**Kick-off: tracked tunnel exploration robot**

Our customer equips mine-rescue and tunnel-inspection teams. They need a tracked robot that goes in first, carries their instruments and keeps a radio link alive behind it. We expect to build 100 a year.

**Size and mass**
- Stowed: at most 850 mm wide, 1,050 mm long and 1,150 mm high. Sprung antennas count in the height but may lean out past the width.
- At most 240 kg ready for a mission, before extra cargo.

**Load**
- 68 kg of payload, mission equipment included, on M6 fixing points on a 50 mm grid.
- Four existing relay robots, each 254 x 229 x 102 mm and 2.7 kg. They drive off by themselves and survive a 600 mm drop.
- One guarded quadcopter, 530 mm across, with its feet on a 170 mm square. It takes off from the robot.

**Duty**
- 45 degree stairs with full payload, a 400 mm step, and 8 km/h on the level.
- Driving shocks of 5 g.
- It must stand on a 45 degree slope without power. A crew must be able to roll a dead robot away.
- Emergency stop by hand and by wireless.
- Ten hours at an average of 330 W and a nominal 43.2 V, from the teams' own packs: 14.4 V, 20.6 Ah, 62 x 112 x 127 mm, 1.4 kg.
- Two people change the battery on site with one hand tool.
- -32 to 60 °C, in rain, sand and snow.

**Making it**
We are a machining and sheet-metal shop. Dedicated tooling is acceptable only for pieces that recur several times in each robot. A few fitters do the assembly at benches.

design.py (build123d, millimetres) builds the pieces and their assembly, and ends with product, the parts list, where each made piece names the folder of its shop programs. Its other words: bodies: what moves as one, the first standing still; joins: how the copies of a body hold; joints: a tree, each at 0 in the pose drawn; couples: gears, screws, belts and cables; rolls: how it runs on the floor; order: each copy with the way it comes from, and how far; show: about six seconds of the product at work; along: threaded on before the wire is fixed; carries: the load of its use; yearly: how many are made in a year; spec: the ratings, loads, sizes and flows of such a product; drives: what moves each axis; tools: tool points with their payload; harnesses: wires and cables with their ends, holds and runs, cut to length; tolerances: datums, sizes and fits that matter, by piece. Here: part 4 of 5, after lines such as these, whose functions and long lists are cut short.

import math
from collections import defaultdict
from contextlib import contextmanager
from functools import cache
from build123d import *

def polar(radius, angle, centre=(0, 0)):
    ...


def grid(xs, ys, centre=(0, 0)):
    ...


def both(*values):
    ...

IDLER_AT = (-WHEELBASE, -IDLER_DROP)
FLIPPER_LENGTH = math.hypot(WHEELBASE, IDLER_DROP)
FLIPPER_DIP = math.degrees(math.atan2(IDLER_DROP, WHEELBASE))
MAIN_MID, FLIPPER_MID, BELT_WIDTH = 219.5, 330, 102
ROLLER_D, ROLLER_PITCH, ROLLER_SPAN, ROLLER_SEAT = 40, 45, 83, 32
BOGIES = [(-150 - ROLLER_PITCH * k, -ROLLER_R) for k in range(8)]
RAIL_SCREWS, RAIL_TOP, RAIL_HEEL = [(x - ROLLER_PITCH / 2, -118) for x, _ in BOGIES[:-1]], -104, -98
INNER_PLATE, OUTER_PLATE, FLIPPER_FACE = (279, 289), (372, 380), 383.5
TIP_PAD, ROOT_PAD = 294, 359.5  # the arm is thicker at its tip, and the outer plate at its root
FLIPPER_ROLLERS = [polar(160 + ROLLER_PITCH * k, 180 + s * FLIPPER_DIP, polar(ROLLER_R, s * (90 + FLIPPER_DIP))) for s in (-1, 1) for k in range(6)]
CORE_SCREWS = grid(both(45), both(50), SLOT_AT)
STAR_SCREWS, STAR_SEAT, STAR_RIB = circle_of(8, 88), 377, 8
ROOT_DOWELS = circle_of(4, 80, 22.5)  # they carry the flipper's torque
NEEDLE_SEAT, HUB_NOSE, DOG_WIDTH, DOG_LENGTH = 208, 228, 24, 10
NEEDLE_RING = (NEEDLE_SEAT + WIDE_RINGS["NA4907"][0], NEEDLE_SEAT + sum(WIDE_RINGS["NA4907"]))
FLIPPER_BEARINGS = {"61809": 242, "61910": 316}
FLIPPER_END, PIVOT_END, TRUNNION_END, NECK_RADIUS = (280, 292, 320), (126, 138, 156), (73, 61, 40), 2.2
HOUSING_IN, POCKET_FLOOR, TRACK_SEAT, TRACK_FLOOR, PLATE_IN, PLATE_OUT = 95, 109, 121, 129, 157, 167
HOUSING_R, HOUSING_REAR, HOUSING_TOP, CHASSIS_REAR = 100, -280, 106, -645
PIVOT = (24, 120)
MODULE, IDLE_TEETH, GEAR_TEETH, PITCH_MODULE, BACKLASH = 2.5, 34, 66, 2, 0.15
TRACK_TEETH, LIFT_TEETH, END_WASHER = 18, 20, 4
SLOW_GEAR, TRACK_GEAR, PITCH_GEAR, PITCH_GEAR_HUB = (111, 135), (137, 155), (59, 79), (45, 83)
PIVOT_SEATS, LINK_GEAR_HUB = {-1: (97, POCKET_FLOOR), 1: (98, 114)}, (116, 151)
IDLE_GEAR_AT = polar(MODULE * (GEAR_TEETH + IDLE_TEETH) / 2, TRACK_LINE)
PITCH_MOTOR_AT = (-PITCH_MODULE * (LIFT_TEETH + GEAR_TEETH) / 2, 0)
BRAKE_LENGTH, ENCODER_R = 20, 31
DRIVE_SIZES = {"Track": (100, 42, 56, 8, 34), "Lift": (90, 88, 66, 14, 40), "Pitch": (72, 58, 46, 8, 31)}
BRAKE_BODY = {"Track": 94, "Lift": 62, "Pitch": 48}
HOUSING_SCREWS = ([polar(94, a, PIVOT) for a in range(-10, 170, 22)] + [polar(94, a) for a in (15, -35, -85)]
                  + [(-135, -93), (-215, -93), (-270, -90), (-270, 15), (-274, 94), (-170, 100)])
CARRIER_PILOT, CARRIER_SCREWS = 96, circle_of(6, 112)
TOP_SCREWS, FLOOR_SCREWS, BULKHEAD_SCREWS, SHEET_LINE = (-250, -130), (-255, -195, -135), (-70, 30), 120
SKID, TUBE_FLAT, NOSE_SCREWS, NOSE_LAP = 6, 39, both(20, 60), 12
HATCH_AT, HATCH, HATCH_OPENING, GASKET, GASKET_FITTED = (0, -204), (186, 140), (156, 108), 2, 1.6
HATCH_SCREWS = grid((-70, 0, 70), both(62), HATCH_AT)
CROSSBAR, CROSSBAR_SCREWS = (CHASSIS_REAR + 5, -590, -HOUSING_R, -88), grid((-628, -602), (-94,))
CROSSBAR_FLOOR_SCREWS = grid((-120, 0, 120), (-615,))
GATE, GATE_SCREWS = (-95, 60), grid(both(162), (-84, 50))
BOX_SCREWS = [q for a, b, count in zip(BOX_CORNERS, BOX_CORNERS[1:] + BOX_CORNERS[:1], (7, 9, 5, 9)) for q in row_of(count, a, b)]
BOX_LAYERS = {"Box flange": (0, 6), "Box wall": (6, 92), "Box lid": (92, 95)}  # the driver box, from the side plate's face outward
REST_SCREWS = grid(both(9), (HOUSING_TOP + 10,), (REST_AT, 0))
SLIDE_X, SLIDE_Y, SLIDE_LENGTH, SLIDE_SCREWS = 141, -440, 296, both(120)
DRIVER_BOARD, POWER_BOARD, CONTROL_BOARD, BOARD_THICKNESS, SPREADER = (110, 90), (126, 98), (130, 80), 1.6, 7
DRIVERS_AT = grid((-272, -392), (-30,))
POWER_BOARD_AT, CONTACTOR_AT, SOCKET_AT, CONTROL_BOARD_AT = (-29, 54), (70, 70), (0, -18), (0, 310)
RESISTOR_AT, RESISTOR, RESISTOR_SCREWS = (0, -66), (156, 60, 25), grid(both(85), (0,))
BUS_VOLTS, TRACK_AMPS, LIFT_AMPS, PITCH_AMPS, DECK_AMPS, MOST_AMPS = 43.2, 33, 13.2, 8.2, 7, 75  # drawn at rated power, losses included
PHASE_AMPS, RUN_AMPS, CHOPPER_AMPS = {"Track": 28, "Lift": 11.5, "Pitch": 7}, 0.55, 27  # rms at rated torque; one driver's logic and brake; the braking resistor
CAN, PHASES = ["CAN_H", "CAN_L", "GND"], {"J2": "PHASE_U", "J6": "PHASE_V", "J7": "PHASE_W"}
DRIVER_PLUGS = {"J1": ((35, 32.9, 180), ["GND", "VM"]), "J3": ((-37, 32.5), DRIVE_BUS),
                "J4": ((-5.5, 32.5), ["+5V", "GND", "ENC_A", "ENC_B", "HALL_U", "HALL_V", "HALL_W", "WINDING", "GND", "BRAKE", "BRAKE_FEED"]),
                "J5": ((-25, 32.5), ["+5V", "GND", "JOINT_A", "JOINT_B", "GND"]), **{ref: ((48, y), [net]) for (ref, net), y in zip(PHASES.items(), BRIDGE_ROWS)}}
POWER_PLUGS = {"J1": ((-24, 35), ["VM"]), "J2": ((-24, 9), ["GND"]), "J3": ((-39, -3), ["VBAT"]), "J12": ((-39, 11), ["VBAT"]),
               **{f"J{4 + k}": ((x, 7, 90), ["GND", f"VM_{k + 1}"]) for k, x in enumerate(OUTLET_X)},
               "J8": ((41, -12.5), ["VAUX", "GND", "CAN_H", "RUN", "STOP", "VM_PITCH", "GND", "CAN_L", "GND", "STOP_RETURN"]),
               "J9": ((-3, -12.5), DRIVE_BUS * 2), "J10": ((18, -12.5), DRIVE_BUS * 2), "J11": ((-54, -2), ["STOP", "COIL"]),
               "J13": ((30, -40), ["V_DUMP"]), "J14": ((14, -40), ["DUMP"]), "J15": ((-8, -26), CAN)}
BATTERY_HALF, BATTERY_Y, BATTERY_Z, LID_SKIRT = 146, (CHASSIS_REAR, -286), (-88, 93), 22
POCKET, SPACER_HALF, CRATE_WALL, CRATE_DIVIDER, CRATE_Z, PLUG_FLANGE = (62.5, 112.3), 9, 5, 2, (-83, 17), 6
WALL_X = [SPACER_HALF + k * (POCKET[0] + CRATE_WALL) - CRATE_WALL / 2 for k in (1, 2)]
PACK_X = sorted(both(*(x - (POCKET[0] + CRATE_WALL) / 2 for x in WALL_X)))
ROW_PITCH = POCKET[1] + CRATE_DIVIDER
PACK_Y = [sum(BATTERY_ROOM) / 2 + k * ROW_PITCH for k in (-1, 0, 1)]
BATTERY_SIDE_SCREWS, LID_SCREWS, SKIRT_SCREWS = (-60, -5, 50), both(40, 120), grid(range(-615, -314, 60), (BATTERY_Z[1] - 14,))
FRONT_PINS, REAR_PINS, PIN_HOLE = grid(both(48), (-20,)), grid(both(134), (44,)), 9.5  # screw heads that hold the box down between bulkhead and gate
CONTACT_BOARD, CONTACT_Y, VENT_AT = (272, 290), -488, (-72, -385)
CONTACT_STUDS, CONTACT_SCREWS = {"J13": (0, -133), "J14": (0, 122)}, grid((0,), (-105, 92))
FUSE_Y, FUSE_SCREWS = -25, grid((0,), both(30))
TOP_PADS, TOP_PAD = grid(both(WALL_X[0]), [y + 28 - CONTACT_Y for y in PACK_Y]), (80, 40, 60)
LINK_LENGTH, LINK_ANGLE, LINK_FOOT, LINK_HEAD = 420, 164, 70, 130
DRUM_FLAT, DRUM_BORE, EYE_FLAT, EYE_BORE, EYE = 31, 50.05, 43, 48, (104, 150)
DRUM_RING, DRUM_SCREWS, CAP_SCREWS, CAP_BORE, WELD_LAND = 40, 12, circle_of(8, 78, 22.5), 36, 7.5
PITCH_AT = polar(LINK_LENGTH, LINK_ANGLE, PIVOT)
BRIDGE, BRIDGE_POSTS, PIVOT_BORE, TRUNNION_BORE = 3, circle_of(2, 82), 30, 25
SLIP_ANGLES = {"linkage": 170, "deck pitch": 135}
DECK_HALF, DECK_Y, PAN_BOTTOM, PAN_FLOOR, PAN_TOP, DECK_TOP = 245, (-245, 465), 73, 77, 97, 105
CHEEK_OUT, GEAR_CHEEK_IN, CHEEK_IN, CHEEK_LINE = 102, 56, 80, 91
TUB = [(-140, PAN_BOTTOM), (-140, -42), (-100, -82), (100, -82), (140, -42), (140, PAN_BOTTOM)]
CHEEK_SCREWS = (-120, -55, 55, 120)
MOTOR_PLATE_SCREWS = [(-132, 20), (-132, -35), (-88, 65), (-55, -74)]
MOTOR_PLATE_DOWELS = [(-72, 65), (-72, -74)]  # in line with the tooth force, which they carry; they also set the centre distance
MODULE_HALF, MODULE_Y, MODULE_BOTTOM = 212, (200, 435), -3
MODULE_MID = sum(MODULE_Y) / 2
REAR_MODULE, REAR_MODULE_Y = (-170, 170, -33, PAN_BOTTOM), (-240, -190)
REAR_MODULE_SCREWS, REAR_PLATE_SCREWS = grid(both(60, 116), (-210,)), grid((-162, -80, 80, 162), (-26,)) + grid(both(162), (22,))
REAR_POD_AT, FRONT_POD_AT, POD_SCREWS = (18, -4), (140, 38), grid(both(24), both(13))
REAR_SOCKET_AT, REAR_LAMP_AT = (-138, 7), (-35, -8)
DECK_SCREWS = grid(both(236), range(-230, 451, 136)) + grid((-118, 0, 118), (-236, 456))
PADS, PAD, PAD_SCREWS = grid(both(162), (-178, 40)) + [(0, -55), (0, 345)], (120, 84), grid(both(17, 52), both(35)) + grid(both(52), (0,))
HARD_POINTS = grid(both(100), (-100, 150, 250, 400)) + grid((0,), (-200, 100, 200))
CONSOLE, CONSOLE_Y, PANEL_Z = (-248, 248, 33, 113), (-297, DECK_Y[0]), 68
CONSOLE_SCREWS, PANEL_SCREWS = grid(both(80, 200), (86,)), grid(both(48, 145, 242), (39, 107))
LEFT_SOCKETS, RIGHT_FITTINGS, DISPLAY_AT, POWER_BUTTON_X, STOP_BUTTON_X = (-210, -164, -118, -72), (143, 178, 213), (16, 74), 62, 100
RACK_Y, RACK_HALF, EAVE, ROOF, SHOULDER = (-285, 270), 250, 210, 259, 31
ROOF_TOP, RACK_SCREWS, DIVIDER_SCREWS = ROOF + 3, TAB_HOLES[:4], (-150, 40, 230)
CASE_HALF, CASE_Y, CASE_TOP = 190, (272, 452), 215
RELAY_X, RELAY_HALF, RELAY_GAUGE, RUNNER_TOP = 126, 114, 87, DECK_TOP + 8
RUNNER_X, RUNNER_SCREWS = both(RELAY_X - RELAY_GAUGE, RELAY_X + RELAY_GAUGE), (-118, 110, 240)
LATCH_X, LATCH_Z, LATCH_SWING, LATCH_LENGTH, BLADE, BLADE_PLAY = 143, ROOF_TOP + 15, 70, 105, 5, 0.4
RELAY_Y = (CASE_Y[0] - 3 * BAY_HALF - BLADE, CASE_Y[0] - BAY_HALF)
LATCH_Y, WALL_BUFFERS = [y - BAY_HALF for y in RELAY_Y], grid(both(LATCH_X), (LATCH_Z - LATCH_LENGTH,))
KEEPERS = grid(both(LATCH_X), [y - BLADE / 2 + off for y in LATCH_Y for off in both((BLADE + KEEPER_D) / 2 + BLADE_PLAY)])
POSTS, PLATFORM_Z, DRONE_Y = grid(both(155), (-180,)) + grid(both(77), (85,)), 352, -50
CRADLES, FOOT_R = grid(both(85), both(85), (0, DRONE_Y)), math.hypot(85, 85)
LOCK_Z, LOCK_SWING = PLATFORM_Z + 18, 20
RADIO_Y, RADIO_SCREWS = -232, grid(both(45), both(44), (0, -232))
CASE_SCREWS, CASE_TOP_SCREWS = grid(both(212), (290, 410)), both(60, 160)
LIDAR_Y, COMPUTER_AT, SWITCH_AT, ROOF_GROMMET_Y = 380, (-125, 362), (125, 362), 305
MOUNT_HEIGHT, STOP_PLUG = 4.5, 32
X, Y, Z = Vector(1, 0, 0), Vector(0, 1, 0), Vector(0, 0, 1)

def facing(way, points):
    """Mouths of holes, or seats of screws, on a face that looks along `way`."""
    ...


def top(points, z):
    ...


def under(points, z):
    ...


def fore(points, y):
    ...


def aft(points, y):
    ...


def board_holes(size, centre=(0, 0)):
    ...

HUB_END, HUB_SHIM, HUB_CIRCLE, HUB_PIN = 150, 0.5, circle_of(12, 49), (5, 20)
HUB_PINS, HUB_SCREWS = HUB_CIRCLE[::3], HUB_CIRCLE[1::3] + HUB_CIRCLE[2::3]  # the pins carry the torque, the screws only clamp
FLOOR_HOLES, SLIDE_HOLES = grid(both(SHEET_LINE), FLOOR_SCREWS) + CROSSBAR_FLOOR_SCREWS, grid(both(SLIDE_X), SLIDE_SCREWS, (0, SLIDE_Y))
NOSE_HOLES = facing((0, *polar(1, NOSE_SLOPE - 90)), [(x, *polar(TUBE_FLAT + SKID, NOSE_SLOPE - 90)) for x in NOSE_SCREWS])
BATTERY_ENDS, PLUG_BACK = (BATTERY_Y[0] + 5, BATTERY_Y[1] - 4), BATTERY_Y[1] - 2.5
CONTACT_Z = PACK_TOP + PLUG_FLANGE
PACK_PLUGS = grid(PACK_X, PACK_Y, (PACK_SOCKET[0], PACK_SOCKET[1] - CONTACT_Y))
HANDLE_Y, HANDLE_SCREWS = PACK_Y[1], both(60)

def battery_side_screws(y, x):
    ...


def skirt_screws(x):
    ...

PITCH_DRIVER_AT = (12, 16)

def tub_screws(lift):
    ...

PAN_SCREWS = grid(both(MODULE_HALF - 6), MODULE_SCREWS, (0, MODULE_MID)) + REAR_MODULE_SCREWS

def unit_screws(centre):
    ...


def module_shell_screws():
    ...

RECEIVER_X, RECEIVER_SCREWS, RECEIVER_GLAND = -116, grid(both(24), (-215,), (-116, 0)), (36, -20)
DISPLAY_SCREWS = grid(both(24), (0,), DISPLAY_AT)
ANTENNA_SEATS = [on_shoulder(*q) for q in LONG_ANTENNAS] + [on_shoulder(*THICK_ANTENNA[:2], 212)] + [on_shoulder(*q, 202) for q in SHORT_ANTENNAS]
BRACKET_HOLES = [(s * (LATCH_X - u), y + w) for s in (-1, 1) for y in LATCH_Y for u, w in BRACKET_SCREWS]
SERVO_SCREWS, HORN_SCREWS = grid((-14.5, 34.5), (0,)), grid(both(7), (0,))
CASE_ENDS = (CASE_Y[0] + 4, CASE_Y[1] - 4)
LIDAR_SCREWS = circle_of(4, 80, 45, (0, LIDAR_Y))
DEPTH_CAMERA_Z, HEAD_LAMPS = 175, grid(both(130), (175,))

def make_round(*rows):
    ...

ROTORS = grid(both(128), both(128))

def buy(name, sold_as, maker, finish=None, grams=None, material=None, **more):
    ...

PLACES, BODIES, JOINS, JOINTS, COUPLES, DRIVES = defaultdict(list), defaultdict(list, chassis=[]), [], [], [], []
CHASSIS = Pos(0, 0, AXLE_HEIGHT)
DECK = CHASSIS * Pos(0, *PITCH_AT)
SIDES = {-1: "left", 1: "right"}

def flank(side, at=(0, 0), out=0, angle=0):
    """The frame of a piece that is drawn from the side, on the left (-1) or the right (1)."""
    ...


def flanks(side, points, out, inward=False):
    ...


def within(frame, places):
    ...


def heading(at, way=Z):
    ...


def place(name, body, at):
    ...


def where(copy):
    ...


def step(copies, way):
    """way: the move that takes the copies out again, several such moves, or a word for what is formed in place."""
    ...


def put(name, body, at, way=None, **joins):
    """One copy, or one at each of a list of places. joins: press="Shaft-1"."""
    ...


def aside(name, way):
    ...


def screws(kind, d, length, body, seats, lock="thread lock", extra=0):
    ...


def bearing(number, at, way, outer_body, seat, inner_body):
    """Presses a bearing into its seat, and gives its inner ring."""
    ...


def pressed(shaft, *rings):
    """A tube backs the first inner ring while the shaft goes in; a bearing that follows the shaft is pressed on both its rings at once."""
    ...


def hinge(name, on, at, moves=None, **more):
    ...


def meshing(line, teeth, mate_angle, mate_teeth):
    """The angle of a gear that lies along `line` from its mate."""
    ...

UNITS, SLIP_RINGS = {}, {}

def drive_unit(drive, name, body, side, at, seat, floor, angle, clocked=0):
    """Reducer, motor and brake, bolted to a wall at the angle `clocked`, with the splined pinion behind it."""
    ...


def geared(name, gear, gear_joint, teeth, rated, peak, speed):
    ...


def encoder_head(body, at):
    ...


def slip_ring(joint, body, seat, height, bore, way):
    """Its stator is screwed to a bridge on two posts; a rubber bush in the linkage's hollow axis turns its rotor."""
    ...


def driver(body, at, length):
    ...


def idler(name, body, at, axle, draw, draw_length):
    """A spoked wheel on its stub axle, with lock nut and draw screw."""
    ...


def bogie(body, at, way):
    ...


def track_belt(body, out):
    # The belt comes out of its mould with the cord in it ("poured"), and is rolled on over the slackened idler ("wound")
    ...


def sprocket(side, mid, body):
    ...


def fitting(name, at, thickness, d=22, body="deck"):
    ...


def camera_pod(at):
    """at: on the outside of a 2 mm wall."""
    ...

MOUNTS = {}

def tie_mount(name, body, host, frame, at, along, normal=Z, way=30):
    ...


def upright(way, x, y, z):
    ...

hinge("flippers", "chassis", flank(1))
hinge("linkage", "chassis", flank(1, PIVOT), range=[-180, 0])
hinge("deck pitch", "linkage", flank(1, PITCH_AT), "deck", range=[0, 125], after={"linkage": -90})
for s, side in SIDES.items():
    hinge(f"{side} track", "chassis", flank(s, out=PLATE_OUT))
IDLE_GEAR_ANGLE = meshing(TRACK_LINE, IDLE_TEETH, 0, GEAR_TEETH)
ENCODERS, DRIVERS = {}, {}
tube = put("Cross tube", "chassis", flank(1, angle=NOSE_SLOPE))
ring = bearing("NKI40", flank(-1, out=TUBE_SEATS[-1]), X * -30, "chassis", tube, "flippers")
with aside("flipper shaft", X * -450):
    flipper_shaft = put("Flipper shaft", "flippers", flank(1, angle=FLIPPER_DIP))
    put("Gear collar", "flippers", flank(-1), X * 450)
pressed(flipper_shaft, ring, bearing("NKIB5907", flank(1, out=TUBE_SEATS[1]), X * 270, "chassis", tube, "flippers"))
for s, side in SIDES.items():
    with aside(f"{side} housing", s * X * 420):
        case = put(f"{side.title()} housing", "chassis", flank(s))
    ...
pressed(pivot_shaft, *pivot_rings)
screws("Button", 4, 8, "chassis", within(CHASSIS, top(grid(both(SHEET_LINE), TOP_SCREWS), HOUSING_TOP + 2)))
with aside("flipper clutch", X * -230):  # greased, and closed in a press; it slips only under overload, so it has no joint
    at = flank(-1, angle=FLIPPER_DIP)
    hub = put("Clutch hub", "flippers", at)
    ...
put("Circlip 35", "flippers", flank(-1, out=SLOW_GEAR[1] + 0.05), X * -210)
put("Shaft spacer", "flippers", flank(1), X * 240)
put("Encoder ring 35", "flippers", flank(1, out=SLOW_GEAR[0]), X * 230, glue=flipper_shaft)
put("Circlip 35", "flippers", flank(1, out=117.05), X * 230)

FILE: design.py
ENCODERS["flippers"] = encoder_head("chassis", flank(1, out=POCKET_FLOOR, angle=270))
geared("flippers", gear, "flippers", GEAR_TEETH, 600, 1000, 35)
put("Gear spacer", "linkage", flank(1, PIVOT, PIVOT_SEATS[1][1]), X * 60)
gear = put("Linkage gear", "linkage", LINKAGE, X * 60)
put("Circlip 48", "linkage", flank(1, PIVOT, LINK_GEAR_HUB[1] + 0.1), X * 40)

put("Circlip 50", "linkage", flank(-1, PIVOT, POCKET_FLOOR + 0.1), X * -60)
put("Encoder ring 50", "linkage", flank(-1, PIVOT, POCKET_FLOOR + 2.2), X * -60, glue=pivot_shaft)
ENCODERS["linkage"] = encoder_head("chassis", flank(-1, PIVOT, POCKET_FLOOR, 80))
geared("linkage", gear, "linkage", GEAR_TEETH, 700, 1150, 28)

# Tub and pitch drive; the link harness is then threaded, while both ends of the pivot shaft and the trunnions are open
for s, name in ((-1, "Gear cheek"), (1, "Tub cheek")):
    trunnion_at = flank(s, PITCH_AT, angle=LINK_ANGLE)
    with aside(name.lower(), Z * 200):
        wall = put(name, "deck", flank(s, PITCH_AT))
        ring = bearing("61908", flank(s, PITCH_AT, 83), s * X * 40, "deck", wall, "linkage")
        put("Trunnion seal", "deck", flank(s, PITCH_AT, 95), s * X * 30, press=wall)
        if s < 0:
            shell = put("Tub shell", "deck", DECK, X * 60)
            put("Clinch nut", "deck", within(DECK, fore(board_holes(DRIVER_BOARD, PITCH_DRIVER_AT), TUB[-1][0] + 2)), Y * 20, press=shell)
            screws("Button", 4, 8, "deck", within(DECK, tub_screws(2)[::2]))
            for use, x, y in (("tub", -10, 45), ("tub right", 45, 30)):
                tie_mount(use, "deck", shell, DECK, (x, y, TUB[2][1]), Y, way=180)
        else:
            ENCODERS["deck pitch"] = encoder_head("deck", flank(-1, PITCH_AT, -CHEEK_IN, 270))
    with aside(f"{SIDES[s]} trunnion", s * X * 240):
        trunnion = put("Deck trunnion", "linkage", trunnion_at)
        if s > 0:
            put("Cable bush", "linkage", trunnion_at * facing(X, [(-22.5, 0, LINK_HEAD)])[0], heading(trunnion_at, X) * -20, press=trunnion)
    pressed(trunnion, ring)
    screws("Button", 8, 20, "linkage", within(trunnion_at, top(CAP_SCREWS, EYE[1] + 6)))
    if s < 0:
        gear = put("Pitch gear", "linkage", trunnion_at, [X * 60, Z * 160])
        put("Circlip 40", "linkage", flank(s, PITCH_AT, 43.15), [X * 20, Z * 120])
        with aside("motor plate", [X * 25, Z * 180]):
            plate = put("Motor plate", "deck", flank(s, PITCH_AT))
            put("Dowel 8", "deck", within(DECK, facing(-X, [(8 - GEAR_CHEEK_IN, *q) for q in MOTOR_PLATE_DOWELS])), X * -30, press=plate)
            drive_unit("Pitch", "deck pitch", "deck", s, (PITCH_AT[0] + PITCH_MOTOR_AT[0], PITCH_AT[1]), GEAR_CHEEK_IN - 8, GEAR_CHEEK_IN,
                       meshing(180, LIFT_TEETH, LINK_ANGLE, GEAR_TEETH))
        screws("Cap", 6, 20, "deck", within(DECK, facing(X, [(8 - GEAR_CHEEK_IN, *q) for q in MOTOR_PLATE_SCREWS])))
put("Encoder ring 40", "linkage", flank(1, PITCH_AT, CHEEK_IN - 7), [X * -50, Z * 120], glue=trunnion)
pressed(trunnion, slip_ring("deck pitch", "deck", flank(-1, PITCH_AT, -CHEEK_IN, SLIP_ANGLES["deck pitch"]), 45, TRUNNION_BORE, [X * -62, Z * 140]))
pressed(pivot_shaft, slip_ring("linkage", "chassis", flank(-1, PIVOT, POCKET_FLOOR, SLIP_ANGLES["linkage"]), 12, PIVOT_BORE, X * -110))
geared("deck pitch", gear, "deck pitch", -GEAR_TEETH, 250, 420, 45)
screws("Button", 4, 8, "deck", within(DECK, tub_screws(2)[1::2]))
DRIVERS["deck pitch"] = driver("deck", DECK * upright(-Y, PITCH_DRIVER_AT[0], TUB[-1][0], PITCH_DRIVER_AT[1]), 12)

# Side plates with the hollow hubs
for s, side in SIDES.items():
    out, track, between = s * X, f"{side} track", f"{side} intermediate gear"
    with aside(between, out * 50):
        idle = put("Intermediate gear", between, flank(s, IDLE_GEAR_AT, angle=IDLE_GEAR_ANGLE))
        pressed(UNITS[f"{side} pin"], *[bearing("6002", flank(s, IDLE_GEAR_AT, TRACK_GEAR[0] + z), out * 30, between, idle, "chassis") for z in (0, 9)])
    put("Shim ring", "chassis", flank(s, IDLE_GEAR_AT, TRACK_GEAR[1]), out * 30)
    put("Snap ring 35", "flippers", flank(s, out=NEEDLE_RING[0] - 1.55), out * 130)
    with aside(f"{side} side plate", out * 210):
        plate = put(f"{side.title()} side plate", "chassis", flank(s))
        tie_mount(f"{side} lift", "chassis", plate, CHASSIS, (s * PLATE_OUT, -322, 40), (0, -1, -0.2), out)
        put(f"{side.title()} link rest", "chassis", flank(s), out * -30)
        screws("Cap", 5, 16, "chassis", flanks(s, REST_SCREWS, PLATE_OUT - 5.5), "nylon patch")
        carrier = put("Hub carrier", "chassis", flank(s), out * 30)
        screws("Button", 6, 16, "chassis", flanks(s, CARRIER_SCREWS, PLATE_OUT + 6))
        ring = bearing("71912", flank(s, out=186), out * 40, "chassis", carrier, track)
        put("Hub seal", "chassis", flank(s, out=199), out * 30, press=carrier)
        with aside(f"{side} drive hub", out * 80):
            hub = put("Drive hub", track, flank(s))
            bearing("NA4907", flank(s, out=NEEDLE_SEAT), out * 40, track, hub, "flippers")  # its inner ring slides on the shaft, and lies between snap ring and flipper axle
        pressed(hub, ring, bearing("71912", flank(s, out=PLATE_IN), out * -30, "chassis", carrier, track))
        put("Hub shim", track, flank(s, out=HUB_END), out * -30)  # peeled until the bearings have no play
        gear = put("Track gear", track, flank(s), out * -30)
        put("Spring pin", track, flanks(s, HUB_PINS, HUB_END - 6), out * -35, press=hub)
        screws("Cap", 6, 16, track, flanks(s, HUB_SCREWS, HUB_END - 6, inward=True))
    screws("Cap", 5, 16, "chassis", flanks(s, HOUSING_SCREWS, PLATE_OUT - 5.5))
    put("Link cap", "linkage", flank(s, PITCH_AT, EYE[1] + 6), out * 30, press=f"Deck trunnion-{1 + (s > 0)}")
    hinge(between, "chassis", flank(s, IDLE_GEAR_AT, sum(TRACK_GEAR) / 2))
    COUPLES.append({"follows": between, "drive": track, "ratio": -GEAR_TEETH / IDLE_TEETH, "between": [idle, gear]})
    geared(track, idle, between, IDLE_TEETH, 74, 185, 1250)  # 45 degrees with the payload ask 160 N m, and the brake holds 183; above 9 km/h the driver weakens the field, up to 7,600 rpm

# Bulkhead, crossbar, floor and boards
POWER = CHASSIS * upright(Y, POWER_BOARD_AT[0], HOUSING_REAR, POWER_BOARD_AT[1])
with aside("bulkhead", Y * -450):
    put("Bulkhead", "chassis", CHASSIS)
    screws("Cap", 5, 8, "chassis", within(CHASSIS, aft(FRONT_PINS, HOUSING_REAR - 5)))
    put("Board spacer", "chassis", within(POWER, top(board_holes(POWER_BOARD), 0)), Y * 20)
    put("Power board", "chassis", POWER * Pos(Z=6), Y * 20)
    screws("Cap", 3, 12, "chassis", within(POWER, top(board_holes(POWER_BOARD), 6 + BOARD_THICKNESS)))
    put("Contactor", "chassis", CHASSIS * Pos(CONTACTOR_AT[0], HOUSING_REAR, CONTACTOR_AT[1]), Y * 30)
    at = CHASSIS * Pos(RESISTOR_AT[0], HOUSING_REAR, RESISTOR_AT[1])
    put("Braking resistor", "chassis", at, Y * 30)
    screws("Button", 4, 8, "chassis", within(at, fore(RESISTOR_SCREWS, 3)))
    put("Battery socket", "chassis", CHASSIS * Pos(SOCKET_AT[0], HOUSING_REAR, SOCKET_AT[1]), Y * 60)
    screws("Button", 4, 8, "chassis", within(CHASSIS, fore(grid((0,), both(27), CONTACTOR_AT) + grid(both(29), (0,), SOCKET_AT), HOUSING_REAR + 3)))
screws("Countersunk", 5, 12, "chassis", within(CHASSIS, aft(grid(both(SHEET_LINE), BULKHEAD_SCREWS), HOUSING_REAR - 5)))
put("Crossbar", "chassis", CHASSIS, Y * -80)
screws("Cap", 5, 16, "chassis", [q for s in SIDES for q in flanks(s, CROSSBAR_SCREWS, PLATE_OUT - 5.5)])
for name, s, at in (("left track", -1, 0), ("linkage", -1, 1), ("right track", 1, 0), ("flippers", 1, 1)):
    DRIVERS[name] = driver("chassis", CHASSIS * upright(s * X, s * PLATE_OUT, *DRIVERS_AT[at]), 16)
with aside("floor", Z * -120):
    put("Floor panel", "chassis", CHASSIS)
    put("Battery slide", "chassis", [CHASSIS * Pos(s * SLIDE_X, SLIDE_Y) * Rot(0, 0, 90 - 90 * s) for s in SIDES], Z * 80)
    screws("Countersunk", 4, 16, "chassis", within(CHASSIS, under(SLIDE_HOLES, -HOUSING_R - SKID)), "nylon patch")
screws("Countersunk", 6, 20, "chassis", within(CHASSIS, under(grid(both(SHEET_LINE), FLOOR_SCREWS), -HOUSING_R - SKID) + NOSE_HOLES))
screws("Countersunk", 6, 16, "chassis", within(CHASSIS, under(CROSSBAR_FLOOR_SCREWS, -HOUSING_R - SKID)))
HATCH_WAY = [Z * 4, Y * -560]
HATCH_SEAT = CHASSIS * Pos(Z=HOUSING_TOP + 2)  # the power board is plugged through the open hatch, which comes off by hand with the deck down
put("Hatch gasket", "chassis", HATCH_SEAT, HATCH_WAY)
put("Service hatch", "chassis", HATCH_SEAT * Pos(Z=GASKET_FITTED), HATCH_WAY)
put("Thumb screw", "chassis", within(HATCH_SEAT, top(HATCH_SCREWS, GASKET_FITTED + 3)), Z * 11)
for s, side in SIDES.items():
    with aside(f"{side} driver box", s * X * 120):  # TIG-welded all round, and then faced under the flange; the left one's layers are turned over
        at = {name: flanks(s, [(0, 0)], PLATE_OUT + ends[s < 0], s < 0)[0] for name, ends in BOX_LAYERS.items()}
        flange = put("Box flange", "chassis", at["Box flange"])
        wall = put("Box wall", "chassis", at["Box wall"], s * X * 30, weld=flange)
        put("Box lid", "chassis", at["Box lid"], s * X * 30, weld=wall)
    screws("Button", 4, 12, "chassis", flanks(s, BOX_SCREWS, PLATE_OUT + 6))

# Bogies, wheels, belts and flippers
SPROCKETS = []
for s, side in SIDES.items():
    out, track = s * X, f"{side} track"
    with aside(f"{side} bogie rail", out * 120):
        put(f"{side.title()} bogie rail", "chassis", flank(s))
        for at in flanks(s, BOGIES, MAIN_MID):
            bogie("chassis", at, Z * -50)
        screws("Button", 6, 16, "chassis", flanks(s, BOGIES, MAIN_MID + ROLLER_SPAN / 2 + 6))
        screws("Button", 6, 20, "chassis", flanks(s, BOGIES, PLATE_OUT, inward=True))
    screws("Cap", 8, 20, "chassis", flanks(s, RAIL_SCREWS, PLATE_IN, inward=True))
    SPROCKETS.append([track, sprocket(s, MAIN_MID, track)])
    wheel = idler(f"{side} idler", "chassis", flank(s, IDLER_AT, MAIN_MID), "Idler axle", IDLER_AT[0] - CHASSIS_REAR, 70)
    belt = track_belt("chassis", s * MAIN_MID)
    COUPLES.append({"follows": f"{side} idler", "drive": track, "between": [wheel, SPROCKETS[-1][1]], "belt": belt})
for s, side in SIDES.items():
    out, track, frame = s * X, f"{side} track", flank(s, angle=FLIPPER_DIP)
    with aside(f"{side} flipper", out * 120):
        hub = put("Flipper hub", track, flank(s))
        ring = bearing("61910", flank(s, out=FLIPPER_BEARINGS["61910"]), out * 30, track, hub, "flippers")
        drive_wheel = sprocket(s, FLIPPER_MID, track)
        with aside(f"{side} flipper axle", out * 160):
            axle = put("Flipper axle", "flippers", frame)
            put("Dowel 10", "flippers", within(frame, top(ROOT_DOWELS, ROOT_PAD - 10)), out * 40, press=axle)
        pressed(axle, ring, bearing("61809", flank(s, out=FLIPPER_BEARINGS["61809"]), out * -30, track, hub, "flippers"))
        put("Circlip 45", "flippers", frame * Pos(Z=FLIPPER_BEARINGS["61809"] - 1.9), out * -20)
        put("Flipper plate", "flippers", frame, out * 30)
        put("Flipper star", "flippers", frame * Pos(Z=STAR_SEAT), out * 20)
        screws("Button", 6, 30, "flippers", within(frame, top(STAR_SCREWS, STAR_SEAT + 3)))
        put("Flipper core", "flippers", frame, out * -160)
        screws("Countersunk", 6, 35, "flippers", within(frame, top(CORE_SCREWS, FLIPPER_FACE)))
        for at in within(frame, top(FLIPPER_ROLLERS, INNER_PLATE[1] + ROLLER_SPAN / 2)):
            bogie("flippers", at, out * -160)
        screws("Button", 6, 16, "flippers", within(frame, top(FLIPPER_ROLLERS, OUTER_PLATE[1])))
        with aside(f"{side} flipper arm", out * -160):
            put("Flipper arm", "flippers", frame)
            wheel = idler(f"{side} tip wheel", "flippers", frame * Pos(-FLIPPER_LENGTH, 0, FLIPPER_MID), "Tip axle", 42, 60)
        screws("Countersunk", 6, 20, "flippers", within(frame, under(FLIPPER_ROLLERS + CORE_SCREWS, INNER_PLATE[0])))
        belt = track_belt("flippers", s * FLIPPER_MID)
    COUPLES.append({"follows": f"{side} tip wheel", "drive": track, "between": [wheel, drive_wheel], "belt": belt})
    put("Shaft end washer", "flippers", frame * Pos(Z=FLIPPER_END[2]), out * 130)
    screws("Cap", 10, 20, "flippers", [frame * Pos(Z=FLIPPER_END[2] + 4)])
    put("Axle plug", "flippers", frame * Pos(Z=OUTER_PLATE[1]), out * 30, press=axle)

# Deck with its modules and console
CAMERAS, PANEL = {}, {}
with aside("deck", Z * 250):
    pan = put("Deck pan", "deck", DECK)
    for x, y in grid((-62, -20, 62), both(150)) + [(10, 150)]:
        tie_mount(f"pan {x} {'front' if y > 0 else 'rear'}", "deck", pan, DECK, (x, y, PAN_FLOOR), Y)
    with aside("front module", Z * -40):
        shell = put("Module shell", "deck", DECK)
        put("Standoff", "deck", within(DECK, top(board_holes(CONTROL_BOARD, CONTROL_BOARD_AT), MODULE_BOTTOM - 2)), Z * -20, press=shell)
        put("Module side", "deck", [flank(s, (PITCH_AT[0] + MODULE_MID, PITCH_AT[1]), MODULE_HALF - 6, 90 - 90 * s) for s in SIDES], Z * 100)
        screws("Button", 4, 8, "deck", within(DECK, module_shell_screws()))
        put("Controller board", "deck", DECK * Pos(*CONTROL_BOARD_AT, MODULE_BOTTOM + 8), Z * 90)
        screws("Cap", 3, 8, "deck", within(DECK, top(board_holes(CONTROL_BOARD, CONTROL_BOARD_AT), MODULE_BOTTOM + 8 + BOARD_THICKNESS)))
        CAMERAS["front"] = camera_pod(DECK * upright(Y, FRONT_POD_AT[0], MODULE_Y[1] + 2, FRONT_POD_AT[1]))
    with aside("rear module", Z * -100):
        put("Rear module", "deck", DECK)
        put("Stop receiver", "deck", DECK * Pos(RECEIVER_X, RECEIVER_SCREWS[0][1], REAR_MODULE[2]), Z * -20)
        screws("Cap", 5, 20, "deck", within(DECK, top(RECEIVER_SCREWS, REAR_MODULE[2] + 11)))
        with aside("rear module plate", Y * -40):
            put("Rear module plate", "deck", DECK)
            CAMERAS["rear"] = camera_pod(DECK * upright(-Y, REAR_POD_AT[0], REAR_MODULE_Y[0] - 2, REAR_POD_AT[1]))
            PANEL["tether"] = fitting("Panel socket", DECK * aft([REAR_SOCKET_AT], REAR_MODULE_Y[0] - 2)[0], 2)
            PANEL["infrared"] = fitting("Infrared lamp", DECK * aft([REAR_LAMP_AT], REAR_MODULE_Y[0] - 2)[0], 2, 16)
        screws("Button", 4, 8, "deck", within(DECK, aft(REAR_PLATE_SCREWS, REAR_MODULE_Y[0] - 2)))
    screws("Cap", 5, 12, "deck", within(DECK, top(PAN_SCREWS, PAN_FLOOR)))
    put("Console", "deck", DECK, Y * -40)
    screws("Cap", 5, 12, "deck", within(DECK, aft(CONSOLE_SCREWS, CONSOLE_Y[1] - 4)))
    for s, side in SIDES.items():
        tie_mount(f"console {side}", "deck", "Console-1", DECK, (s * 64, -270, CONSOLE[3] - 10), X, -Z, Y * -40)
    with aside("control panel", Y * -40):
        put("Control panel", "deck", DECK)
        put("Socket plate", "deck", [DECK * Pos(X=x - LEFT_SOCKETS[0]) for x in LEFT_SOCKETS[::2]], Y * -20)
        put("Switch plate", "deck", DECK, Y * -20)
        for name, x in zip(["Panel socket", "Stop socket", "Panel socket", "Panel socket", "Green lamp", "Blue lamp", "Charge socket"], LEFT_SOCKETS + RIGHT_FITTINGS):
            PANEL[x] = fitting(name, DECK * upright(-Y, x, CONSOLE_Y[0] - 4, PANEL_Z), 4)
        fitting("Stop button", DECK * upright(-Y, STOP_BUTTON_X, CONSOLE_Y[0] - 2, PANEL_Z), 2)
        fitting("Power button", DECK * upright(-Y, POWER_BUTTON_X, CONSOLE_Y[0] - 2, PANEL_Z), 2, 16)
        put("Display", "deck", DECK * Pos(DISPLAY_AT[0], CONSOLE_Y[0], DISPLAY_AT[1]), Y * 40)
        screws("Cap", 3, 8, "deck", within(DECK, aft(DISPLAY_SCREWS, CONSOLE_Y[0] - 2)))
    screws("Button", 4, 8, "deck", within(DECK, aft(PANEL_SCREWS, CONSOLE_Y[0] - 2)))
screws("Cap", 6, 12, "deck", within(DECK, top(grid(both(CHEEK_LINE), CHEEK_SCREWS), PAN_FLOOR)))
for name, x in zip(("Stop plug", "Payload plug"), LEFT_SOCKETS[1::2]):
    put(name, "deck", where(PANEL[x]), Y * -30, press=PANEL[x])  # its coupling ring locks it
put("Deck plate", "deck", DECK, Z * 40)
screws("Countersunk", 5, 16, "deck", within(DECK, top(DECK_SCREWS, DECK_TOP)))
put("Blanking screw, thread sealant", "deck", within(DECK, top(HARD_POINTS, DECK_TOP)), Z * 20)
put("Pad cover", "deck", [DECK * Pos(*at, DECK_TOP - 3) for at in PADS[:-1]], Z * 30)
put("Ported pad cover", "deck", DECK * Pos(*PADS[-1], DECK_TOP - 3), Z * 30)
put("Deck grommet", "deck", DECK * Pos(*PADS[-1], DECK_TOP), Z * 30)
screws("Countersunk", 3, 8, "deck", within(DECK, top([(x + a, y + b) for x, y in PADS for a, b in PAD_SCREWS], DECK_TOP)))

# Battery: three rows in series of four packs in parallel. The box is drawn out and charged through its own plug, at up to 24 A
CONTACTS = CHASSIS * Pos(0, CONTACT_Y, CONTACT_Z)
with aside("battery", Y * -480):
    tray = put("Battery tray", "chassis", CHASSIS)
    for s in SIDES:
        put("Clinch nut M4", "chassis", within(CHASSIS, facing(-s * X, [(s * (BATTERY_HALF - 2), *q) for q in SKIRT_SCREWS])), s * X * -20, press=tray)
    put("Battery back", "chassis", CHASSIS, Y * -30)
    put("Battery front", "chassis", CHASSIS, Y * 30)
    screws("Cap", 5, 8, "chassis", within(CHASSIS, aft(REAR_PINS, BATTERY_Y[0])))
    screws("Button", 4, 8, "chassis", within(CHASSIS, [q for y in BATTERY_ENDS for q in battery_side_screws(y, BATTERY_HALF)]))
    put("Battery plug", "chassis", CHASSIS * Pos(SOCKET_AT[0], PLUG_BACK, SOCKET_AT[1]), Y * 30)
    screws("Countersunk", 3, 8, "chassis", within(CHASSIS, fore(grid(both(29), (0,), SOCKET_AT), PLUG_BACK + 3)))
    for s, side in SIDES.items():
        at = CHASSIS * Pos(Y=PACK_Y[1]) * Rot(0, 0, 90 - 90 * s)
        with aside(f"{side} crate", [s * X * -5, Z * 200]):
            walls = put("Crate wall", "chassis", [at * Pos(X=x) for x in WALL_X])
            dividers = put("Crate divider", "chassis", [at * Pos(Y=y) for y in both(ROW_PITCH / 2)], Z * 110)
        JOINS.extend([[walls[1], tray, "glue"]] + [[divider, wall, "glue"] for divider in dividers for wall in walls])
    put("Pack spacer", "chassis", CHASSIS, Z * 200, glue=tray)
    put("Battery pack", "chassis", [CHASSIS * Pos(*at, BATTERY_Z[0] + 2) for at in grid(PACK_X, PACK_Y)], Z * 200)
    with aside("contact board", Z * 80):
        board = put("Contact board", "chassis", CONTACTS)
        put("Pack plug", "chassis", [CONTACTS * Pos(*at, -PLUG_FLANGE) for at in PACK_PLUGS], Z * -20, solder=board)
    screws("Button", 4, 12, "chassis", within(CONTACTS, top(CONTACT_SCREWS, BOARD_THICKNESS)), "nylon patch")
    put("Main fuse", "chassis", CONTACTS * Pos(0, FUSE_Y, BOARD_THICKNESS), Z * 80)
    screws("Button", 4, 16, "chassis", within(where("Main fuse-1"), top(FUSE_SCREWS, 3)), "nylon patch")
    with aside("battery lid", Z * 80):
        lid = put("Battery lid", "chassis", CHASSIS)
        fitting("Battery vent", CHASSIS * Pos(*VENT_AT, BATTERY_Z[1] + 2), 2, 16, "chassis")
        put("Battery handle", "chassis", CHASSIS * Pos(0, HANDLE_Y, BATTERY_Z[1] + 2), Z * 20)
        screws("Button", 6, 12, "chassis", within(CHASSIS, under(grid(HANDLE_SCREWS, (HANDLE_Y,)), BATTERY_Z[1])))
        put("Top foam pad", "chassis", [CHASSIS * Pos(x, CONTACT_Y + y, BATTERY_Z[1] - TOP_PAD[2]) for x, y in TOP_PADS], Z * -30, glue=lid)
    screws("Button", 4, 8, "chassis", within(CHASSIS, top(grid(LID_SCREWS, BATTERY_ENDS), BATTERY_Z[1] + 2) + skirt_screws(BATTERY_HALF + 2.05)))
put("Gate", "chassis", CHASSIS, Y * -90)
screws("Cap", 5, 20, "chassis", within(CHASSIS, aft(GATE_SCREWS, CHASSIS_REAR - 10)))

# Computer box: it is sealed, and the fanless units give their heat to the deck plate
for name, at in (("Computer", COMPUTER_AT), ("Network switch", SWITCH_AT)):
    put(name, "deck", DECK * Pos(*at, DECK_TOP), Z * 90)
    screws("Button", 4, 8, "deck", within(DECK, top(unit_screws(at), DECK_TOP + 3)))
with aside("computer cover", Z * 100):
    put("Computer cover", "deck", DECK)
    put("Grommet", "deck", DECK * Pos(0, ROOF_GROMMET_Y, CASE_TOP), Z * 20)
    put("Lidar", "deck", DECK * Pos(0, LIDAR_Y, CASE_TOP + 2), Z * 20)
    screws("Button", 4, 8, "deck", within(DECK, under(LIDAR_SCREWS, CASE_TOP)))
    put("Computer front", "deck", DECK, Y * 30)
    put("Depth camera", "deck", DECK * Pos(0, CASE_Y[1], DEPTH_CAMERA_Z), Y * 20)
    screws("Button", 4, 16, "deck", within(DECK, aft(grid(both(32), (DEPTH_CAMERA_Z,)), CASE_Y[1] - 8)))
    for at in fore(HEAD_LAMPS, CASE_Y[1]):
        fitting("Head lamp", DECK * at, 8)
    put("Computer back", "deck", DECK, Y * -30)
    put("Stud buffer", "deck", within(DECK, aft(WALL_BUFFERS, CASE_Y[0])), Y * -30)  # with thread sealant
    screws("Button", 4, 8, "deck", within(DECK, top(grid(CASE_TOP_SCREWS, CASE_ENDS), CASE_TOP + 2)))
screws("Button", 6, 10, "deck", within(DECK, top(CASE_SCREWS, DECK_TOP + 2)))

# Rack, relay robots and drone
put("Bay runner", "deck", [DECK * Pos(X=x) for x in RUNNER_X], Z * 200)
screws("Button", 4, 8, "deck", within(DECK, top(grid(RUNNER_X, RUNNER_SCREWS), RUNNER_TOP - 5)))
BAYS = [(f"{row} {side}", s, y, latch_y) for row, y, latch_y in zip(("rear", "front"), RELAY_Y, LATCH_Y) for s, side in SIDES.items()]
for bay, s, y, _ in BAYS:
    at = DECK * Pos(s * RELAY_X, y, RUNNER_TOP)
    step([place("Relay robot body", f"{bay} relay", at)] + [place("Relay robot track", f"{bay} relay", at * Pos(X=x)) for x in both(RELAY_GAUGE)], Z * 200)
with aside("rack", Z * 250):
    hood = put("Rack hood", "deck", DECK)
    for use, x, y, along in (("front", 0, 250, Y), ("middle", 0, 110, Y), ("rear", 0, -110, Y), ("left", -125, -125, X), ("right", 125, -125, X)):
        tie_mount(f"roof {use}", "deck", hood, DECK, (x, y, ROOF_TOP), along)
    put("Clinch nut M4", "deck", within(DECK, under(RADIO_SCREWS + BRACKET_HOLES, ROOF)), Z * -20, press=hood)
    put("Rack divider", "deck", DECK, Z * -200)
    put("Latch keeper", "deck", [DECK * Pos(*at) for at in KEEPERS], Z * -200)
    screws("Button", 5, 12, "deck", within(DECK, top(grid((0,), DIVIDER_SCREWS) + KEEPERS, ROOF_TOP)))
    ANTENNAS = [fitting(name, DECK * at, 3, 16) for name, at in zip(["Long antenna"] * 2 + ["Thick antenna"] + ["Short antenna"] * 2, ANTENNA_SEATS)]
    put("Mesh radio", "deck", DECK * Pos(0, RADIO_Y, ROOF_TOP), Z * 400)
    screws("Button", 4, 8, "deck", within(DECK, top(RADIO_SCREWS, ROOF_TOP + 3)))
    for bay, s, y, latch_y in BAYS:
        latch, at = f"{bay} latch", DECK * Location(Plane((s * LATCH_X, latch_y, LATCH_Z), x_dir=-s * X, z_dir=Y))
        hanging = at * Rot(0, 0, -90 * s)
        with aside(latch, Z * 450):
            put(f"{SIDES[s].title()} servo bracket", "deck", at)
            servo = [place("Latch servo case", "deck", at), place("Latch servo horn", latch, hanging)]
            step(servo, Z * 40)
            buy("Servo screw", "TAPPING 2.9x9.5", (make_round, (0, -9.5), (2.9, -7.2), (2.9, 0), (5.5, 0), (5.5, 2.4, 1), (0, 2.4)))
            put("Servo screw", "deck", within(at, under(SERVO_SCREWS, 12.5)), Y * -30)
            put("Latch", latch, hanging, Y * -20)
            screws("Button", 3, 8, latch, within(hanging, under(HORN_SCREWS, -BLADE)))
        behind_tip = within(hanging, under([(LATCH_LENGTH, 0)], -BLADE))
        put("Tapped buffer", latch, hanging * Pos(X=LATCH_LENGTH), Z * -120)
        if y > 0:
            put("Stud buffer", latch, behind_tip, [Y * -15, Z * -120])
        else:
            screws("Button", 4, 10, latch, behind_tip, "nylon patch")
        JOINTS.append({"name": latch, "type": "hinge", "on": "deck", "moves": latch, "at": at.position, "axis": s * Y, "range": [0, LATCH_SWING]})
        DRIVES.append({"joint": latch, "by": servo, "rated": 1, "peak": 3, "speed": 300})
        # A relay robot drives out of its bay on its own tracks, and drops off the console
        JOINTS.append({"name": f"{bay} relay", "type": "slide", "on": "deck", "moves": f"{bay} relay", "at": (DECK * Pos(s * RELAY_X, y, RUNNER_TOP)).position, "axis": -Y,
                       "range": [0, 580], "loose": True,
                       "after": {latch: LATCH_SWING, f"rear {SIDES[s]} latch": LATCH_SWING, **({f"rear {SIDES[s]} relay": 580} if y > 0 else {})}})
    screws("Button", 4, 10, "deck", within(DECK, top(BRACKET_HOLES, ROOF_TOP + 4)), "nylon patch")
    put("Platform post", "deck", [DECK * Pos(*at) for at in POSTS], Z * 400)
    screws("Button", 5, 12, "deck", within(DECK, under(POSTS, ROOF)))
    with aside("drone platform", Z * 300):
        platform = put("Drone platform", "deck", DECK)
        put("Clinch nut M4", "deck", within(DECK, under(CRADLES, PLATFORM_Z)), Z * -20, press=platform)
        LOCK = DECK * Location(Plane((0, DRONE_Y, LOCK_Z), x_dir=-Y, z_dir=-Z))
        put("Clinch nut", "deck", within(LOCK, top(SERVO_SCREWS, LOCK_Z - PLATFORM_Z)), Z * -20, press=platform)
        servo = [place("Latch servo case", "deck", LOCK), place("Latch servo horn", "drone lock", LOCK)]
        step(servo, Z * 50)
        screws("Button", 3, 8, "deck", within(LOCK, under(SERVO_SCREWS, 12.5)))
    screws("Button", 5, 12, "deck", within(DECK, top(POSTS, PLATFORM_Z + 3)))
    put("Drone cradle", "deck", [DECK * Pos(*at, PLATFORM_Z + 3) for at in CRADLES], Z * 300)
    screws("Button", 4, 10, "deck", within(DECK, top(CRADLES, PLATFORM_Z + 7)), "nylon patch")
    put("Drone lock", "drone lock", LOCK, Z * 300)
    screws("Button", 3, 6, "drone lock", within(LOCK, under(HORN_SCREWS, -3)))
JOINTS.append({"name": "drone lock", "type": "hinge", "on": "deck", "moves": "drone lock", "at": LOCK.position, "axis": Z, "range": [0, LOCK_SWING]})
DRIVES.append({"joint": "drone lock", "by": servo, "rated": 1, "peak": 3, "speed": 300})
put("Rack spacer", "deck", [flank(1, PITCH_AT, x) for x in (-RACK_HALF, DECK_HALF)], Z * -30)
screws("Button", 5, 16, "deck", within(DECK, [q for s in SIDES for q in facing(s * X, [(s * (RACK_HALF + 3), *at) for at in RACK_SCREWS])]))
at = DECK * Pos(0, DRONE_Y, PLATFORM_Z + 10)
drone = [place("Drone frame", "drone", at), place("Drone pack", "drone", at * Pos(0, -105, 66)), place("Drone beacon", "drone", at * Pos(0, -55, 108))]
drone += [place(f"Drone propeller {SIDES[1 if x * y > 0 else -1]}", "drone", at * Pos(x, y, 114) * Rot(0, 0, 20 if x * y > 0 else -20)) for x, y in ROTORS]
step(drone, Z * 300)  # with the lock open
JOINTS.append({"name": "drone", "type": "slide", "on": "deck", "moves": "drone", "at": at.position, "axis": Z, "range": [0, 300], "loose": True,
               "after": {"drone lock": LOCK_SWING}})

# Screwed flanges and covers lie on a bead of silicone sealant, which also fills the seams and corners along the rolled tongues.
# They come off again
SEALED = {"Left housing-1": ["Left side plate-1", "Cross tube-1", "Motor cover-1", "Floor panel-1", "Bulkhead-1"],
          "Right housing-1": ["Right side plate-1", "Cross tube-1", "Motor cover-1", "Floor panel-1", "Bulkhead-1"],
          "Cross tube-1": ["Motor cover-1", "Floor panel-1"], "Bulkhead-1": ["Battery socket-1", "Motor cover-1", "Floor panel-1"],
          "Left side plate-1": ["Box flange-1", "Hub carrier-1", "Gear pin-1"], "Right side plate-1": ["Box flange-2", "Hub carrier-2", "Gear pin-2"],
          "Tub shell-1": ["Gear cheek-1", "Tub cheek-1"], "Module shell-1": ["Module side-1", "Module side-2", "Camera pod-1"],
          "Deck pan-1": ["Deck plate-1", "Console-1", "Rear module-1", "Gear cheek-1", "Tub cheek-1", "Tub shell-1", "Module shell-1", "Module side-1", "Module side-2"],
          "Deck plate-1": [f"Pad cover-{k}" for k in range(1, len(PADS))] + ["Ported pad cover-1", "Computer cover-1", "Computer front-1", "Computer back-1"],
          "Computer cover-1": ["Computer front-1", "Computer back-1", "Lidar-1"], "Computer front-1": ["Depth camera-1"],
          "Console-1": ["Control panel-1"], "Control panel-1": ["Socket plate-1", "Socket plate-2", "Switch plate-1", "Display-1"],
          "Rear module-1": ["Rear module plate-1", "Stop receiver-1"], "Rear module plate-1": ["Camera pod-2"],
          "Battery tray-1": ["Battery back-1", "Battery front-1", "Battery lid-1"], "Battery back-1": ["Battery lid-1"], "Battery front-1": ["Battery lid-1", "Battery plug-1"]}
JOINS.extend([cover, seat, "glue"] for seat, covers in SEALED.items() for cover in covers)

# VBAT  43.2 V, 75 A    twelve packs, each with its own protection -> contact board -> main fuse 125 A -> blind-mate plug -> power board, all in AWG4.
#                       The contact board watches and balances the three rows, reads each pack's thermistor, and warns the controller over CAN. Its charge switch lies in
#                       every way in (braking, charger, charge socket), and blocks at 16.8 V on any row, below 0 and above 45 C, and over 24 A
# VM    43.2 V, 68 A    VBAT through the contactor -> drivers: tracks 2 x 33 A (MAXI fuses 50 A, AWG8), flippers and linkage 13 A each (20 A, AWG12; drive harnesses),
#                       deck pitch 8 A (12 A, AWG16; slip rings). Each driver holds its supply current to that on low packs, and the controller their sum to 68 A.
#                       Peak torque is for low speed: 70 A in a track's phases. A flight of stairs warms its winding by about 15 K, which the thermistor watches.
#                       What the packs refuse in braking lifts the bus to 54 V, where the power board's chopper feeds the braking resistor with up to 2.4 kW
# VAUX  43.2 V, 7 A     VBAT through a 12 A fuse and the slip rings -> controller; the power button switches it on as VSW. The charge socket tops the packs up through it
# VSW   43.2 V          fuses -> payload sockets (socket harness); computer and network switch (computer harness), which feeds lidar and radio over Ethernet
# +12V  3 A             converter on the controller -> latch and lock servos, one at a time (roof harness), lamps, and 5 V for the display (panel harness); cameras are fed over USB
# STOP  43.2 V          VSW -> stop button -> stop receiver; STOP_RETURN goes to GND through the second contacts of both. Contactor coil and RUN switch lie between the two
# RUN   43.2 V, 2.8 A   VM through a 3.5 A fuse and the RUN switch -> every brake, and each driver's 12, 5 and 3.3 V for gates, Hall sensors, encoders and thermistor.
#                       When either stop wire opens, the contactor drops and the drivers slow the robot into the resistor; a timer on the power board ends RUN
#                       1.5 s later at most, so that the bridges go dead and the brakes close (stop category 1). Computer and radio stay on
HARNESSES = []
PAIR = {"CAN_H": "yellow", "CAN_L": "green", "PAYLOAD_H": "yellow", "PAYLOAD_L": "green", "JOINT_A": "white", "JOINT_B": "brown"}
COLOURS = {"GND": "black", "PHASE_U": "yellow", "PHASE_V": "brown", "PHASE_W": "blue", **PAIR}


def points(frame, *places):
    return [(frame * Pos(*at)).position for at in places]


def end(copy, by, frame, at, out, row=None, **more):
    return {"on": copy, "by": by, "at": points(frame, at)[0], "out": heading(frame, Vector(out)), **({"row": heading(frame, row)} if row else {}), **more}


def on_board(copy, ref, **more):
    return {"board": copy, "ref": ref, **more}


def tie(mount, bundle):
    at = where(MOUNTS[mount])
    return {"tie": MOUNTS[mount], "at": (at * Pos(Z=MOUNT_HEIGHT + bundle / 2 + 0.3)).position, "along": heading(at, X)}


def wire(net, a, b, gauge=24, amps=0.1, kind="PTFE"):
    colour = COLOURS.get(net, "red" if net[0] in "V+" else "white")
    return [net, a, b, f"AWG{gauge} {kind} {colour}", amps]


def from_plug(plug, nets, target, pins, gauge=24, amps=0.1, first=1):
    """Wires from these pins of a board's plug to the target's pins in turn; data pairs stay thin."""
    return [wire(nets[pin - 1], f"{plug}.{pin}", f"{target}.{k}", *((max(gauge, 24),) if nets[pin - 1] in PAIR else (gauge, amps))) for k, pin in enumerate(pins, first)]


def harness(name, after, ends, runs, holds=None, **conductors):
    HARNESSES.append({"name": name, "after": after, "ends": ends, "holds": holds or {}, "runs": runs, **conductors})


def lead(name, after, a, b, length, way=(), **conductors):
    harness(name, after, {"a": a, "b": b}, [["a", length, *way, "b"]], **conductors)


def braided(*via):
    return {"via": list(via), "cover": "braid"}


def twisted(*via):
    return {"via": list(via), "cover": "twisted"}


def cable(kind, d, a, b, amps=0.5):
    return {"kind": kind, "d": d, "from": a, "to": b, "amps": amps}


def screened(d, a, b, nets, a_pins, b_pins):
    """Twisted pairs in a screen; an odd last net is that of its drain wire."""
    pairs = len(nets) // 2
    colours = ["white", "brown", "green", "yellow", "grey", "pink", "blue", "red"][:2 * pairs] + ["black"]
    return {**cable(f"{2 * pairs}x0.08 screened twisted-pair PTFE cable", d, a, b), "cores": [[net, str(p), str(q), colour, 0.1] for net, p, q, colour in zip(nets, a_pins, b_pins, colours)]}


def motor_leads(name, angle, brake_angle=None):
    """Where the leads leave the stator and the brake of a drive."""
    unit = UNITS[name]
    d, reducer, motor = DRIVE_SIZES[unit["size"]][:3]
    stator, brake = (flank(unit["side"], unit["at"], unit["seat"], a) for a in (angle, brake_angle or angle))
    return (end(unit["stator"], "lead", stator, (d / 2, 0, -reducer - motor / 2), X, Z), end(unit["brake"], "lead", brake, (BRAKE_BODY[unit["size"]] / 2, 0, -reducer - motor - 13), X, Z))


def phase_studs(tag, board):
    """The motor's ring lugs, which lie back over the bridge."""
    return {tag + net: on_board(board, ref, by="ring M5", out=heading(where(board), -X), row=heading(where(board))) for ref, net in PHASES.items()}


def motor_wires(tag, size, gauge):
    return ([wire(net, f"{tag}{net}.1", f"{tag}motor.{k}", gauge, PHASE_AMPS[size], "silicone") for k, net in enumerate(PHASES.values(), 1)]
            + from_plug(tag + "sensors", DRIVER_PLUGS["J4"][1], tag + "brake", (10, 11), amps=0.5))


def feedback(tag, size):
    """The cables of a motor's Hall sensors, encoder and thermistor, and of its joint's encoder."""
    return ([screened(3.8, tag + "sensors", tag + "motor", DRIVER_PLUGS["J4"][1][:9], range(1, 10), range(4, 13))]
            + [screened(3, tag + "joint", "encoder", DRIVER_PLUGS["J5"][1], range(1, 6), range(1, 6))] * (size != "Track"))


def can_pair(a, b, a_pins=(1, 2, 3), b_pins=(1, 2, 3)):
    return screened(2.5, a, b, CAN, a_pins, b_pins)


# Battery and bulkhead
POWER_BOARD_1, CONTROLLER = "Power board-1", "Controller board-1"
heavy = lambda net: [wire(net, "a.1", "b.1", 4, MOST_AMPS, "silicone")]
LUGS = {5: {"by": "ring M5", "mm2": 25}, 4: {"by": "ring M4"}}  # the M5 ones are tubular lugs for 25 mm2
stud = lambda ref, out, size=5: on_board(POWER_BOARD_1, ref, **LUGS[size], out=out, row=Y)
under_stud = lambda ref: POWER_BOARD_AT[0] - POWER_PLUGS[ref][0][0] + 4
SOCKET_TOP, LUG_Y = SOCKET_AT[1] + 10, HOUSING_REAR + 12
fuse_lead = lambda way: end("Main fuse-1", "lead", where("Main fuse-1"), (0, 23 * way, 12), Y * way)
plug_cup = lambda s: end("Battery plug-1", "solder", CHASSIS, (3 * s, PLUG_BACK, SOCKET_AT[1] + 5 * s), -Y)
lead("Battery plus", "Main fuse-1", on_board("Contact board-1", "J13", **LUGS[5], out=(-0.5, 1, 0), row=Z), fuse_lead(-1), 75, points(CONTACTS, (-14, -100, 9)), wires=heavy("VBAT"))
lead("Fused plus", "Main fuse-1", fuse_lead(1), plug_cup(1), 250, points(CHASSIS, (14, -365, 62), (4, -318, 30)), wires=heavy("VBAT"))
lead("Battery minus", "Main fuse-1", on_board("Contact board-1", "J14", **LUGS[5], out=Y, row=Z), plug_cup(-1), 114, points(CHASSIS, (-4, -322, 15)), wires=heavy("GND"))
lead("Monitor lead", "Main fuse-1", on_board("Contact board-1", "J15"), end("Battery plug-1", "solder", CHASSIS, (-4.5, PLUG_BACK, SOCKET_AT[1] + 4.5), -Y, Z, pitch=1.5), 150,
     points(CHASSIS, (-12, -330, 78), (-5, -310, 30)), cables=[can_pair("a", "b")])
lead("Socket data", "Battery socket-1", end("Battery socket-1", "lead", CHASSIS, (-10, HOUSING_REAR + 22, SOCKET_AT[1]), Y), on_board(POWER_BOARD_1, "J15"), 75, cables=[can_pair("a", "b")])
for name, net, ref, length in (("Socket plus", "VBAT", "J3", 43.3), ("Socket minus", "GND", "J2", 55.3)):
    lead(name, "Battery socket-1", end("Battery socket-1", "lead", CHASSIS, (under_stud(ref), LUG_Y, SOCKET_TOP), Z), stud(ref, -Z), length, wires=heavy(net))
for name, net, ref, angle, length in (("Contactor in", "VBAT", "J12", 180, 23.8), ("Contactor out", "VM", "J1", 155, 44)):
    x, z = polar(21, angle, CONTACTOR_AT)
    lead(name, "Battery socket-1", end("Contactor-1", "lead", CHASSIS, (x, LUG_Y, z), (x - CONTACTOR_AT[0], 0, z - CONTACTOR_AT[1])), stud(ref, X), length, wires=heavy(net))
for name, ref in (("Resistor plus", "J13"), ("Resistor minus", "J14")):
    lead(name, "Battery socket-1", end("Braking resistor-1", "lead", CHASSIS, (under_stud(ref), LUG_Y, RESISTOR_AT[1] + RESISTOR[1] / 2), Z), stud(ref, -Z, 4), 35,
         wires=[wire(POWER_PLUGS[ref][1][0], "a.1", "b.1", 10, CHOPPER_AMPS, "silicone")])
lead("Contactor coil", "Battery socket-1", end("Contactor-1", "lead", CHASSIS, (CONTACTOR_AT[0] - 21, HOUSING_REAR + 38, CONTACTOR_AT[1]), -X, Y),
     on_board(POWER_BOARD_1, "J11"), 46, wires=from_plug("b", POWER_PLUGS["J11"][1], "a", (1, 2)))

# Drives: each driver box holds the driver of its track (t) and of one lifting axis (l)
# Lifting axis, outlets for track, lift and CAN, where the lift motor's leads leave it, their way, and the encoder's way before and after its tie
DRIVE_LOOMS = {
    1: ("flippers", ("J4", "J5", "J9"), 115, [(40, -124, 24), (55, -165, 58)], [(118, -32, -48), (102, -45, -55), (86, -54, -40)], [(80, -135, 34), (78, -175, 60)]),
    -1: ("linkage", ("J7", "J6", "J10"), 180, [(-45, -150, 56), (-62, -195, 58)], [(-124, 0, 152), (-139, -30, 126), (-138, -66, 76)], [(-132, -148, 62), (-90, -176, 56)])}
# Free lengths: from the ends in the chassis to the tie in the window, the encoder's two runs, the trunk's two, and from there to each driver's plugs and studs
DRIVE_LENGTHS = {1: (165, 185, 175, 90, 140, 195, 205, 140, 175, 74, 95, 90, 115, 90, 95, 135, 105, 125, 97, 110, 145, 95, 110, 142),
                 -1: (60, 80, 100, 90, 140, 170, 175, 165, 175, 74, 95, 120, 75, 85, 140, 70, 90, 85, 110, 125, 140, 125, 135, 145)}
for s, (lift, outlets, angle, lift_way, *encoder_way) in DRIVE_LOOMS.items():
    side, track = SIDES[s], f"{SIDES[s]} track"
    inner = dict(zip(("tfeed", "lfeed", "bus", "tmotor", "tbrake", "lmotor", "lbrake", "encoder"),
                     [*(on_board(POWER_BOARD_1, ref, keyed="cut to reach its own outlet") for ref in outlets), *motor_leads(track, 90, 115), *motor_leads(lift, angle),
                      end(ENCODERS[lift], "JST GH 5", where(ENCODERS[lift]), (ENCODER_R + 6, -13, 4), -Y, X, after=ENCODERS[lift])]))
    outer = {tag + use: on_board(DRIVERS[axis], ref, keyed="cut to reach its own driver") for tag, axis in (("t", track), ("l", lift))
             for use, ref in zip(("supply", "can", "sensors", "joint"), DRIVER_PLUGS) if (tag, use) != ("t", "joint")}
    outer |= phase_studs("t", DRIVERS[track]) | phase_studs("l", DRIVERS[lift])
    length = iter(DRIVE_LENGTHS[s])
    runs = [[name, next(length), *points(CHASSIS, *way), "window"] for name, way in zip(inner, [[]] * 5 + [lift_way] * 2)]
    runs += [braided("encoder", next(length), *points(CHASSIS, *encoder_way[0]), "wall", next(length), *points(CHASSIS, *encoder_way[1]), "window"),
             braided("window", next(length), "box", next(length), "lift")]
    loops = {"lPHASE_W": points(CHASSIS, (187, -384, -30))} if s > 0 else {}
    runs += [["box" if name[0] == "t" else "lift", next(length), *loops.get(name, []), name] for name in outer]
    wires, cables = motor_wires("t", "Track", 8) + motor_wires("l", "Lift", 14), feedback("t", "Track") + feedback("l", "Lift")
    for k, (tag, gauge, amps) in enumerate((("t", 8, TRACK_AMPS), ("l", 12, LIFT_AMPS))):
        wires += [wire("GND", f"{tag}feed.1", f"{tag}supply.1", gauge, amps, "silicone"),
                  wire(POWER_PLUGS[outlets[k]][1][1] + ">VM", f"{tag}feed.2", f"{tag}supply.2", gauge, amps, "silicone"),
                  wire("RUN", f"bus.{4 * k + 4}", f"{tag}can.4", amps=RUN_AMPS)]
        cables.append(can_pair("bus", tag + "can", range(4 * k + 1, 4 * k + 4)))
    holds = {"window": tie(f"{side} window", 23), "wall": tie(f"{side} encoder", 3.5), "lift": tie(f"{side} lift", 12),
             "box": {"at": points(CHASSIS, (s * 188, -236, 59))[0], "along": (s, -0.2, -0.2)}}
    harness(f"{side.title()} drive harness", DRIVERS["flippers"], {**inner, **outer}, runs, holds, wires=wires, cables=cables)
